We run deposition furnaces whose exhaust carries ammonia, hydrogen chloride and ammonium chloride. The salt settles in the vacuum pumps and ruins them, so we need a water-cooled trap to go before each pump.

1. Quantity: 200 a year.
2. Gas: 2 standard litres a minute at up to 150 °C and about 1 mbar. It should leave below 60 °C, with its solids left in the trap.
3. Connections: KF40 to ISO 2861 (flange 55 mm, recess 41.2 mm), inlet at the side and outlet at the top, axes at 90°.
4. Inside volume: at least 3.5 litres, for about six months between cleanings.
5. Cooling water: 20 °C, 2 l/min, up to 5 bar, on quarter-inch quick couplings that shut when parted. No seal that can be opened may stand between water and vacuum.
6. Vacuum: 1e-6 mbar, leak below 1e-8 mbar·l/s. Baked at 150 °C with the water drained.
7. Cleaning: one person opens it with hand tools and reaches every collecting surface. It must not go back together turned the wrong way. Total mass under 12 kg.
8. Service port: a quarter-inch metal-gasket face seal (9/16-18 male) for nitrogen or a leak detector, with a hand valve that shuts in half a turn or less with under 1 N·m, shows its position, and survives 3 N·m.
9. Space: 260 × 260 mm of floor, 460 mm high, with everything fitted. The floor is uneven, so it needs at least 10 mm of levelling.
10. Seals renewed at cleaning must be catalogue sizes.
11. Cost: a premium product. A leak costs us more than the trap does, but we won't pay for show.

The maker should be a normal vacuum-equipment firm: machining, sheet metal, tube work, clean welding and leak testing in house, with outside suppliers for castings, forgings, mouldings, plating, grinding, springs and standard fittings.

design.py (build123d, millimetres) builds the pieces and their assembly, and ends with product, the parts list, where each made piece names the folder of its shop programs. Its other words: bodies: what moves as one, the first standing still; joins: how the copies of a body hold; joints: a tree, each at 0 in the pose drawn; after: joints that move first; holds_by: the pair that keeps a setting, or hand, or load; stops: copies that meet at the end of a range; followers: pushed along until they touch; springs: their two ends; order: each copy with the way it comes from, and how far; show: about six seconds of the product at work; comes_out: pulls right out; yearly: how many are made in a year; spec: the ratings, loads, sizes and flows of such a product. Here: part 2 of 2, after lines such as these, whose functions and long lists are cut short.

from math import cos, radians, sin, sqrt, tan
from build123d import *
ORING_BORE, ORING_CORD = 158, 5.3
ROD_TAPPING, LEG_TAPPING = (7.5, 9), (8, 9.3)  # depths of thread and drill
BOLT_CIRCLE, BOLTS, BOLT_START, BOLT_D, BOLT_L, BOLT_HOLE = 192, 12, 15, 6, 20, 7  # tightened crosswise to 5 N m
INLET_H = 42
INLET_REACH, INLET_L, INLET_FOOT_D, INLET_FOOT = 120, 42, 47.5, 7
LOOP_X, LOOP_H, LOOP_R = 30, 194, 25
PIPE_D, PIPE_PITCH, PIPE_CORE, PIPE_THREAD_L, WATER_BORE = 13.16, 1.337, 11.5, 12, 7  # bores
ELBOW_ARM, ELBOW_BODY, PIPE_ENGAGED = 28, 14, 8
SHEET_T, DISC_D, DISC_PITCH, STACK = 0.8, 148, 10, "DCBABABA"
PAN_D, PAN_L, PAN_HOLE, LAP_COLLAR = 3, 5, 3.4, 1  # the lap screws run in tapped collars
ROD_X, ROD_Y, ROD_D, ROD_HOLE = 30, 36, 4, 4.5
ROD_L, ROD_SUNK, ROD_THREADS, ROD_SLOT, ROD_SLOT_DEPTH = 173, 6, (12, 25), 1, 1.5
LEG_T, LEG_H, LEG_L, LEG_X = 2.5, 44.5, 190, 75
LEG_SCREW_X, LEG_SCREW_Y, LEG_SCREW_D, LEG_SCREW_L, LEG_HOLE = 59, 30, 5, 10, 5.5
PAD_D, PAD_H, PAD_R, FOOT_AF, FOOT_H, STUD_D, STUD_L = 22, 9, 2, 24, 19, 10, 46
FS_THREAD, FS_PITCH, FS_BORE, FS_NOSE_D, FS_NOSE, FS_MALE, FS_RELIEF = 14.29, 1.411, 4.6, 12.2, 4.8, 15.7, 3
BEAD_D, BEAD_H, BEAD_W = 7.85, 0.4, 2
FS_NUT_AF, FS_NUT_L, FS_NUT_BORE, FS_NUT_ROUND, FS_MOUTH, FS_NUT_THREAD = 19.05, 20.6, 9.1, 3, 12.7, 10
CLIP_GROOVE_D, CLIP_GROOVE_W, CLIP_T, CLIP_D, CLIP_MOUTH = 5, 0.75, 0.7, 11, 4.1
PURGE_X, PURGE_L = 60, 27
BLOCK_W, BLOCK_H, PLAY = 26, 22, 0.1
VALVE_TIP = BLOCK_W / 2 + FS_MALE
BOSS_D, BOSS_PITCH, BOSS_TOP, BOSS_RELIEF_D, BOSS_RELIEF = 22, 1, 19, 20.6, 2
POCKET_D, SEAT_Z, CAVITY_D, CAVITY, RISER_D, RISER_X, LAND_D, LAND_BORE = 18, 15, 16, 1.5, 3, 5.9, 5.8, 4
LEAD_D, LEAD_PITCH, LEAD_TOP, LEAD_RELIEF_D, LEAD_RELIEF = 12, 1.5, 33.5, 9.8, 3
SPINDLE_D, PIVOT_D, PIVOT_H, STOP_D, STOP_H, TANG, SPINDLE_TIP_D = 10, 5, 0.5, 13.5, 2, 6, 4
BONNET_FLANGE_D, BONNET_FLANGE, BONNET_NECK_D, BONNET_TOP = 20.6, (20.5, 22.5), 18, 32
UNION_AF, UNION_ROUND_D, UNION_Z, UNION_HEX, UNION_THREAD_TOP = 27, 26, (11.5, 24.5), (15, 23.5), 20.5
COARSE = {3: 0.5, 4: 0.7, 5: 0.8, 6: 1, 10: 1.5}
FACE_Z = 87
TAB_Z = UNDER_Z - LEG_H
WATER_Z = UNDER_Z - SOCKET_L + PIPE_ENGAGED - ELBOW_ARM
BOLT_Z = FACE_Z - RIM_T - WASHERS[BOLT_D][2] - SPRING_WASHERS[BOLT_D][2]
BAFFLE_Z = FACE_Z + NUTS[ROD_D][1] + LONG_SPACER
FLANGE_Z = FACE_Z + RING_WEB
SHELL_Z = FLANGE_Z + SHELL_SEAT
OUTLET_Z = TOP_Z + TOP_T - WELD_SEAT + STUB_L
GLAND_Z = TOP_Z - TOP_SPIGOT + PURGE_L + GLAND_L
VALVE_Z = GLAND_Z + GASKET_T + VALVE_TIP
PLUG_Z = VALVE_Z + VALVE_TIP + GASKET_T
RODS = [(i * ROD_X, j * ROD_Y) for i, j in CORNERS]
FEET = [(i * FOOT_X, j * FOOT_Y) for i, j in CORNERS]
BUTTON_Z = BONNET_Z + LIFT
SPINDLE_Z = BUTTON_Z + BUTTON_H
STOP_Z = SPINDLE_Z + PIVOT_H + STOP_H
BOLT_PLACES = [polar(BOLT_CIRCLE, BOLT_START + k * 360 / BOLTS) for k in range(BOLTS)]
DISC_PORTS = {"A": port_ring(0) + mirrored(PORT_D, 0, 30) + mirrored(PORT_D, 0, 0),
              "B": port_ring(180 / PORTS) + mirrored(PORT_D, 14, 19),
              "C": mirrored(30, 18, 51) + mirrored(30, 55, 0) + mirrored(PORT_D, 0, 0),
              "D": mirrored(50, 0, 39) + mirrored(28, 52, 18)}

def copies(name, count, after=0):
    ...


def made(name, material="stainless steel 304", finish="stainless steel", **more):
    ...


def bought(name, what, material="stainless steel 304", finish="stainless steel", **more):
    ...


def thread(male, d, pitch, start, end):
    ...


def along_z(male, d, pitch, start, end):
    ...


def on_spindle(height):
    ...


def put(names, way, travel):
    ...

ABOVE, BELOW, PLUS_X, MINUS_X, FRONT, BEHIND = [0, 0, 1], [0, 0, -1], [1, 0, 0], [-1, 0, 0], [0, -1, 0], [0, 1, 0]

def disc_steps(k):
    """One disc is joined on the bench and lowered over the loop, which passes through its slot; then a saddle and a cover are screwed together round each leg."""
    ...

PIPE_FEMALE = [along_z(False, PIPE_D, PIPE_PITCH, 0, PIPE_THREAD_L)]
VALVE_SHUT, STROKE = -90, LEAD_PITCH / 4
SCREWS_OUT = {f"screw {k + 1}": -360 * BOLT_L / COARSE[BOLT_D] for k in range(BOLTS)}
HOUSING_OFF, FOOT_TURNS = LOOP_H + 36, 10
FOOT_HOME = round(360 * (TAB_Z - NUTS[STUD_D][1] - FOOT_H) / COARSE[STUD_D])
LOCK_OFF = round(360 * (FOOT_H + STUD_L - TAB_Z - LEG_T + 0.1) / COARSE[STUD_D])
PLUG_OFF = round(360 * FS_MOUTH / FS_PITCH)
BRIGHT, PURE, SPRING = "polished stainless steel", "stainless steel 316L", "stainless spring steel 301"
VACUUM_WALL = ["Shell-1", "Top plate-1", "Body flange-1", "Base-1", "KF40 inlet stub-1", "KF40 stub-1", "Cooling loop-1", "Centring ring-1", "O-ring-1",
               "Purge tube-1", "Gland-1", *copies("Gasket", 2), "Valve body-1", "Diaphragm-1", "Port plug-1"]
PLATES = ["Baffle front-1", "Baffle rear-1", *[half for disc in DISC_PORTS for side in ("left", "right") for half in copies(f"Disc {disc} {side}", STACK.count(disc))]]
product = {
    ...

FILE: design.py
    "yearly": 200,
    "pieces": {
        **made("Base", threads=[thread(False, ROD_D, COARSE[ROD_D], [x, y, 0], [x, y, -ROD_TAPPING[0]]) for x, y in RODS]),
        **made("Outer ring"), **made("Body flange"), **made("Shell"), **made("Top plate"), **made("KF40 stub"), **made("KF40 inlet stub"), **made("Locating pin"),
        **made("Cooling loop", PURE, BRIGHT), **made("Leg bracket"), **made("Levelling foot"),
        **made("Water socket", threads=[along_z(False, PIPE_D, PIPE_PITCH, 0, -PIPE_THREAD_L)]),
        **made("Tie rod", threads=[along_z(True, ROD_D, COARSE[ROD_D], 0, ROD_THREADS[0]), along_z(True, ROD_D, COARSE[ROD_D], ROD_L, ROD_L - ROD_THREADS[1])]),
        **made("Long spacer", finish=BRIGHT), **made("Short spacer", finish=BRIGHT),
        **made("Slot cover", SPRING, BRIGHT, flexible=True), **made("Long slot cover", SPRING, BRIGHT, flexible=True), **made("Saddle", finish=BRIGHT),
        **made("Baffle front", finish=BRIGHT), **made("Baffle rear", finish=BRIGHT),
        **{name: half for disc in DISC_PORTS for side in ("left", "right") for name, half in made(f"Disc {disc} {side}", finish=BRIGHT).items()},
        **made("Purge tube", PURE, BRIGHT), **made("Gland", PURE, BRIGHT), **made("Port plug", PURE, BRIGHT),
        **made("Female nut", PURE, threads=[along_z(False, FS_THREAD, FS_PITCH, 0, -FS_NUT_THREAD)]),
        **made("Valve body", PURE, threads=[along_z(True, BOSS_D, BOSS_PITCH, BOSS_TOP, BLOCK_H / 2 + BOSS_RELIEF),
                                            *[thread(True, FS_THREAD, FS_PITCH, [i * (VALVE_TIP - FS_NOSE), 0, 0], [i * (BLOCK_W / 2 + FS_RELIEF), 0, 0]) for i in (-1, 1)]]),
        **made("Diaphragm", SPRING, BRIGHT, flexible=True),
        **made("Backing button"), **made("Bonnet", threads=[along_z(False, LEAD_D, LEAD_PITCH, STOP_Z, BONNET_TOP)]),
        **made("Bonnet nut", finish=BRIGHT, threads=[along_z(False, BOSS_D, BOSS_PITCH, UNION_Z[0], UNION_THREAD_TOP)]),
        **made("Spindle", "bronze CuAl10", "bronze", threads=[along_z(True, LEAD_D, LEAD_PITCH, LEAD_TOP, STOP_Z + LEAD_RELIEF)]),
        **made("Knob", "aluminium 6061-T6", "black anodised"),
        **bought("Centring ring", "ISO160 centring ring"),
        **bought("O-ring", f"ORING {ORING_BORE}x{ORING_CORD}", "rubber FKM", "black rubber"),  # it lies on the cooled base, and is renewed at each cleaning
        **bought("Gasket", "face seal 1/4 gasket", "nickel alloy 200", "nickel"), **bought("Retaining ring", f"DIN6799 {CLIP_GROOVE_D}", flexible=True),
        **bought("Elbow", "male pipe elbow R1/4", threads=[thread(True, PIPE_D, PIPE_PITCH, [0, 0, ELBOW_ARM], [0, 0, ELBOW_BODY]),
                                                           thread(True, PIPE_D, PIPE_PITCH, [0, ELBOW_ARM, 0], [0, ELBOW_BODY, 0])]),
        # The couplings shut when they are parted; their bores are drawn open
        **bought("Coupling plug", "water quick coupling plug Rc1/4", threads=PIPE_FEMALE), **bought("Coupling socket", "water quick coupling socket Rc1/4", threads=PIPE_FEMALE),
        **bought("Closure screw", f"ISO4762 M{BOLT_D}x{BOLT_L}"), **bought("Closure washer", f"ISO7089 M{BOLT_D}"), **bought("Spring washer", f"spring lock washer DIN 127 M{BOLT_D}"),
        **bought("Leg screw", f"ISO4762 M{LEG_SCREW_D}x{LEG_SCREW_L}"), **bought("Leg washer", f"spring lock washer DIN 127 M{LEG_SCREW_D}"),
        **bought("Weld nut", f"ISO4032 M{STUD_D}"), **bought("Lock nut", f"ISO4032 M{STUD_D}"),
        **bought("Rod nut", f"ISO4032 M{ROD_D}"), **bought("Packing washer", f"ISO7089 M{ROD_D}"), **bought("Disc screw", f"ISO7045 M{PAN_D}x{PAN_L}"),
        **bought("Knob washer", f"toothed lock washer DIN 6797 A M{SPINDLE_TIP_D}", finish="blackened steel"),
        **bought("Cap nut", f"DIN1587 M{SPINDLE_TIP_D}", finish="blackened steel"),
    },
    "bodies": {
        "base": ["Base-1"],
        "housing": ["Body flange-1", "Locating pin-1", "Shell-1", "Top plate-1", "KF40 inlet stub-1", "KF40 stub-1", "Purge tube-1", "Gland-1", "Female nut-1", "Gasket-1",
                    "Valve body-1", "Diaphragm-1", "Bonnet-1", "Bonnet nut-1"],
        "knob": ["Spindle-1", "Knob-1", "Knob washer-1", "Cap nut-1"],
        "button": ["Backing button-1"],
        "plug": ["Female nut-2", "Port plug-1", "Retaining ring-1", "Gasket-2"],  # only the nut turns; plug and gasket come away with it
        **{f"screw {k}": [f"Closure screw-{k}", f"Spring washer-{k}", f"Closure washer-{k}"] for k in range(1, BOLTS + 1)},  # the washers are loose on the screw
        **{f"foot {k}": [f"Levelling foot-{k}"] for k in range(1, 5)},
        **{f"lock {k}": [f"Lock nut-{k}", f"Lock nut-{k + 4}"] for k in range(1, 5)},  # the two are turned one after the other
    },
    "joins": [  # TIG welds, argon backed; the gland is orbital welded; jigs hold the loop and the purge tube upright; only the beads at top, ports and sockets are drawn
        ["Cooling loop-1", "Base-1", "weld"], *[[socket, "Base-1", "weld"] for socket in copies("Water socket", 2)],
        *[[nut, f"Leg bracket-{k % 2 + 1}", "weld"] for k, nut in enumerate(copies("Weld nut", 4))],
        ["Shell-1", "Body flange-1", "weld"], ["KF40 inlet stub-1", "Shell-1", "weld"], ["Top plate-1", "Shell-1", "weld"], ["KF40 stub-1", "Top plate-1", "weld"],
        ["Purge tube-1", "Top plate-1", "weld"], ["Gland-1", "Purge tube-1", "weld"],
        ["Locating pin-1", "Body flange-1", "press"], ["Retaining ring-1", "Port plug-1", "snap"],
    ],
    "joints": [
        # The closure screws come right out of the base and are laid aside; their joints stay on the housing, whose threads they run in
        *[{"name": name, "type": "screw", "on": "housing", "moves": name, "at": [x, y, BOLT_Z], "axis": ABOVE, "pitch": COARSE[BOLT_D], "range": [out, 0], "comes_out": True}
          for (name, out), (x, y) in zip(SCREWS_OUT.items(), BOLT_PLACES)],
        {"name": "lift", "type": "slide", "on": "base", "moves": "housing", "at": [0, 0, FLANGE_Z], "axis": ABOVE, "range": [0, HOUSING_OFF], "comes_out": True, "holds_by": "hand", "after": SCREWS_OUT},
        {"name": "valve", "type": "screw", "on": "housing", "moves": "knob", "at": on_spindle(BONNET_TOP), "axis": PLUS_X, "pitch": LEAD_PITCH, "range": [VALVE_SHUT, 0]},  # a quarter turn: window down is open, sideways is shut
        {"name": "button", "type": "slide", "on": "housing", "moves": "button", "at": on_spindle(SPINDLE_Z), "axis": PLUS_X, "range": [-STROKE, 0]},
        {"name": "plug", "type": "screw", "on": "housing", "moves": "plug", "at": [PURGE_X, 0, PLUG_Z], "axis": ABOVE, "pitch": FS_PITCH, "range": [0, PLUG_OFF], "comes_out": True},
        *[{"name": f"foot {k}", "type": "screw", "on": "base", "moves": f"foot {k}", "at": [x, y, TAB_Z], "axis": ABOVE, "pitch": COARSE[STUD_D], "range": [-FOOT_TURNS * 360, FOOT_HOME],
           "after": {f"lock {k}": FOOT_TURNS * 360}, "holds_by": [f"Lock nut-{k}", f"Leg bracket-{2 - k % 2}"]} for k, (x, y) in enumerate(FEET, 1)],
        *[{"name": f"lock {k}", "type": "screw", "on": f"foot {k}", "moves": f"lock {k}", "at": [x, y, TAB_Z + LEG_T], "axis": ABOVE, "pitch": COARSE[STUD_D], "range": [0, LOCK_OFF], "comes_out": True}
          for k, (x, y) in enumerate(FEET, 1)],
    ],
    "stops": [{"joint": "lift", "at": 0, "between": ["Body flange-1", "Centring ring-1"]},
              *[{"joint": f"foot {k}", "at": FOOT_HOME, "between": [f"Levelling foot-{k}", f"Weld nut-{k}"]} for k in range(1, 5)],
              {"joint": "valve", "at": 0, "between": ["Spindle-1", "Bonnet-1"]}],
    "followers": [{"joint": "button", "between": ["Backing button-1", "Spindle-1"], "toward": 1}],
    "springs": [{"copy": "Diaphragm-1", "from": ["housing", on_spindle(SEAT_Z)], "to": ["button", on_spindle(BUTTON_Z)]}],
    "order": [
        {"put": ["Base-1"]}, put("Cooling loop-1", ABOVE, 20), put(copies("Water socket", 2), BELOW, 20),
        put(copies("Elbow", 2), BELOW, 20), put(["Coupling plug-1", "Coupling socket-1"], BEHIND, 20),
        *[step for k in (1, 2) for step in (
            {"group": f"leg {k}", "steps": [{"put": [f"Leg bracket-{k}"]}, put([f"Weld nut-{k}", f"Weld nut-{k + 2}"], BELOW, 10),
                                            put([f"Levelling foot-{k}", f"Levelling foot-{k + 2}"], BELOW, 50),
                                            put([f"Lock nut-{k}", f"Lock nut-{k + 2}"], ABOVE, 40), put([f"Lock nut-{k + 4}", f"Lock nut-{k + 6}"], ABOVE, 40)]},
            put(f"@leg {k}", BELOW, 80))],
        put(copies("Leg washer", 4), BELOW, 10), put(copies("Leg screw", 4), BELOW, 15),
        *[step for k in range(1, 5) for step in (
            {"group": f"rod {k}", "steps": [{"put": [f"Tie rod-{k}"]}, put(f"Rod nut-{k}", BELOW, 15)]}, put(f"@rod {k}", ABOVE, 15))],
        put(copies("Long spacer", 4), ABOVE, ROD_L), put(copies("Packing washer", 2, 2), ABOVE, ROD_L),
        # The baffle is closed round the straight legs of the loop just above the rods, and lowered over these
        {"group": "baffle", "steps": [{"put": ["Baffle front-1"]}, put("Baffle rear-1", BEHIND, 30)]}, put("@baffle", ABOVE, FACE_Z - ROD_SUNK + ROD_L + 1 - BAFFLE_Z),
        put(copies("Packing washer", 2), ABOVE, ROD_L), put(copies("Long spacer", 4, 4), ABOVE, ROD_L), put(copies("Packing washer", 2, 4), ABOVE, ROD_L),
        *[step for k in range(len(STACK)) for step in disc_steps(k)],
        put(copies("Rod nut", 4, 4), ABOVE, 25), put(copies("Rod nut", 4, 8), ABOVE, 25),
        {"group": "seal", "steps": [{"put": ["Centring ring-1"]}, put("O-ring-1", ABOVE, 10)]},
        put("@seal", ABOVE, HOUSING_OFF), put("Outer ring-1", ABOVE, HOUSING_OFF),
        {"group": "purge line", "steps": [{"put": ["Gland-1"]}, put("Purge tube-1", BELOW, 10), put("Female nut-1", BELOW, 60)]},
        {"group": "top", "steps": [{"put": ["Top plate-1"]}, put("KF40 stub-1", ABOVE, 15), put("@purge line", ABOVE, 15)]},
        {"group": "housing", "steps": [{"put": ["Body flange-1"]}, put("Shell-1", ABOVE, 15), put("KF40 inlet stub-1", FRONT, 15), put("@top", ABOVE, 15), put("Locating pin-1", BELOW, 15)]},
        put("@housing", ABOVE, HOUSING_OFF),
        *[put(copies(name, BOLTS), BELOW, 60) for name in ("Closure washer", "Spring washer", "Closure screw")],
        {"group": "bonnet", "steps": [{"put": ["Bonnet-1"]}, put("Spindle-1", MINUS_X, 40), put("Backing button-1", MINUS_X, 10)]},
        {"group": "valve", "steps": [{"put": ["Valve body-1"]}, *[put(name, PLUS_X, 40) for name in ("Diaphragm-1", "@bonnet", "Bonnet nut-1", "Knob-1", "Knob washer-1", "Cap nut-1")]]},
        put("Gasket-1", ABOVE, 20), put("@valve", ABOVE, 20), put("Gasket-2", ABOVE, 10),
        {"group": "plug", "steps": [{"put": ["Female nut-2"]}, put("Port plug-1", BELOW, 30), put("Retaining ring-1", MINUS_X, 20)]},
        put("@plug", ABOVE, 20),
    ],
    "show": [{"move": {"valve": VALVE_SHUT}, "seconds": 1}, {"move": {"valve": 0}, "seconds": 1}, {"move": SCREWS_OUT, "seconds": 1}, {"move": {"lift": HOUSING_OFF}, "seconds": 3}],
    "spec": {
        "mates": [["KF40 inlet stub-1", "KF40 flange", [0, -INLET_REACH, SHELL_Z + INLET_H], FRONT], ["KF40 stub-1", "KF40 flange", [0, 0, OUTLET_Z], ABOVE],
                  ["Valve body-1", "face seal 1/4 male", [PURGE_X, 0, VALVE_Z + VALVE_TIP], ABOVE], ["Female nut-1", "face seal 1/4 female", [PURGE_X, 0, GLAND_Z - BEAD_H], ABOVE],
                  ["Centring ring-1", "ISO160 ring"], *[[socket, "Rp1/4"] for socket in copies("Water socket", 2)]],
        "size": [220, 228, 400], "grams": 10500,
        "work": [{"drive": "valve", "by": "hand", "out": "button", "travel": STROKE, "newtons": 400}],
        "vacuum": VACUUM_WALL, "wetted": VACUUM_WALL + PLATES,  # they meet the chemicals as dry gas at about 1 mbar; only the water circuit holds 5 bar
        "meets": ["NH3", "HCl", "NH4Cl"], "mbar": 1e-6, "bar": 5, "bake_c": 150, "range_c": [15, 150], "hot": {"KF40 inlet stub-1": 150}, "use": "indoor, stationary",
        "loads": [{"in": "Cooling loop-1", "bar": 5}, {"in": "Shell-1", "bar": -1}, {"joint": "valve", "newton_metres": 3}],
        "flows": [{"of": "water", "bar": 5, "bore": 4, "in": [-LOOP_X, ELBOW_ARM + 6, WATER_Z], "out": [LOOP_X, ELBOW_ARM + 20, WATER_Z]},
                  {"of": "gas", "in": [0, 5 - INLET_REACH, SHELL_Z + INLET_H], "out": [0, 0, OUTLET_Z - 5]},
                  {"of": "nitrogen", "bar": 1, "in": [PURGE_X, 0, VALVE_Z + VALVE_TIP - 3], "out": [PURGE_X, 0, VALVE_Z - VALVE_TIP + 3], "open": {"valve": 0}, "shut": {"valve": VALVE_SHUT}}],
    },
}
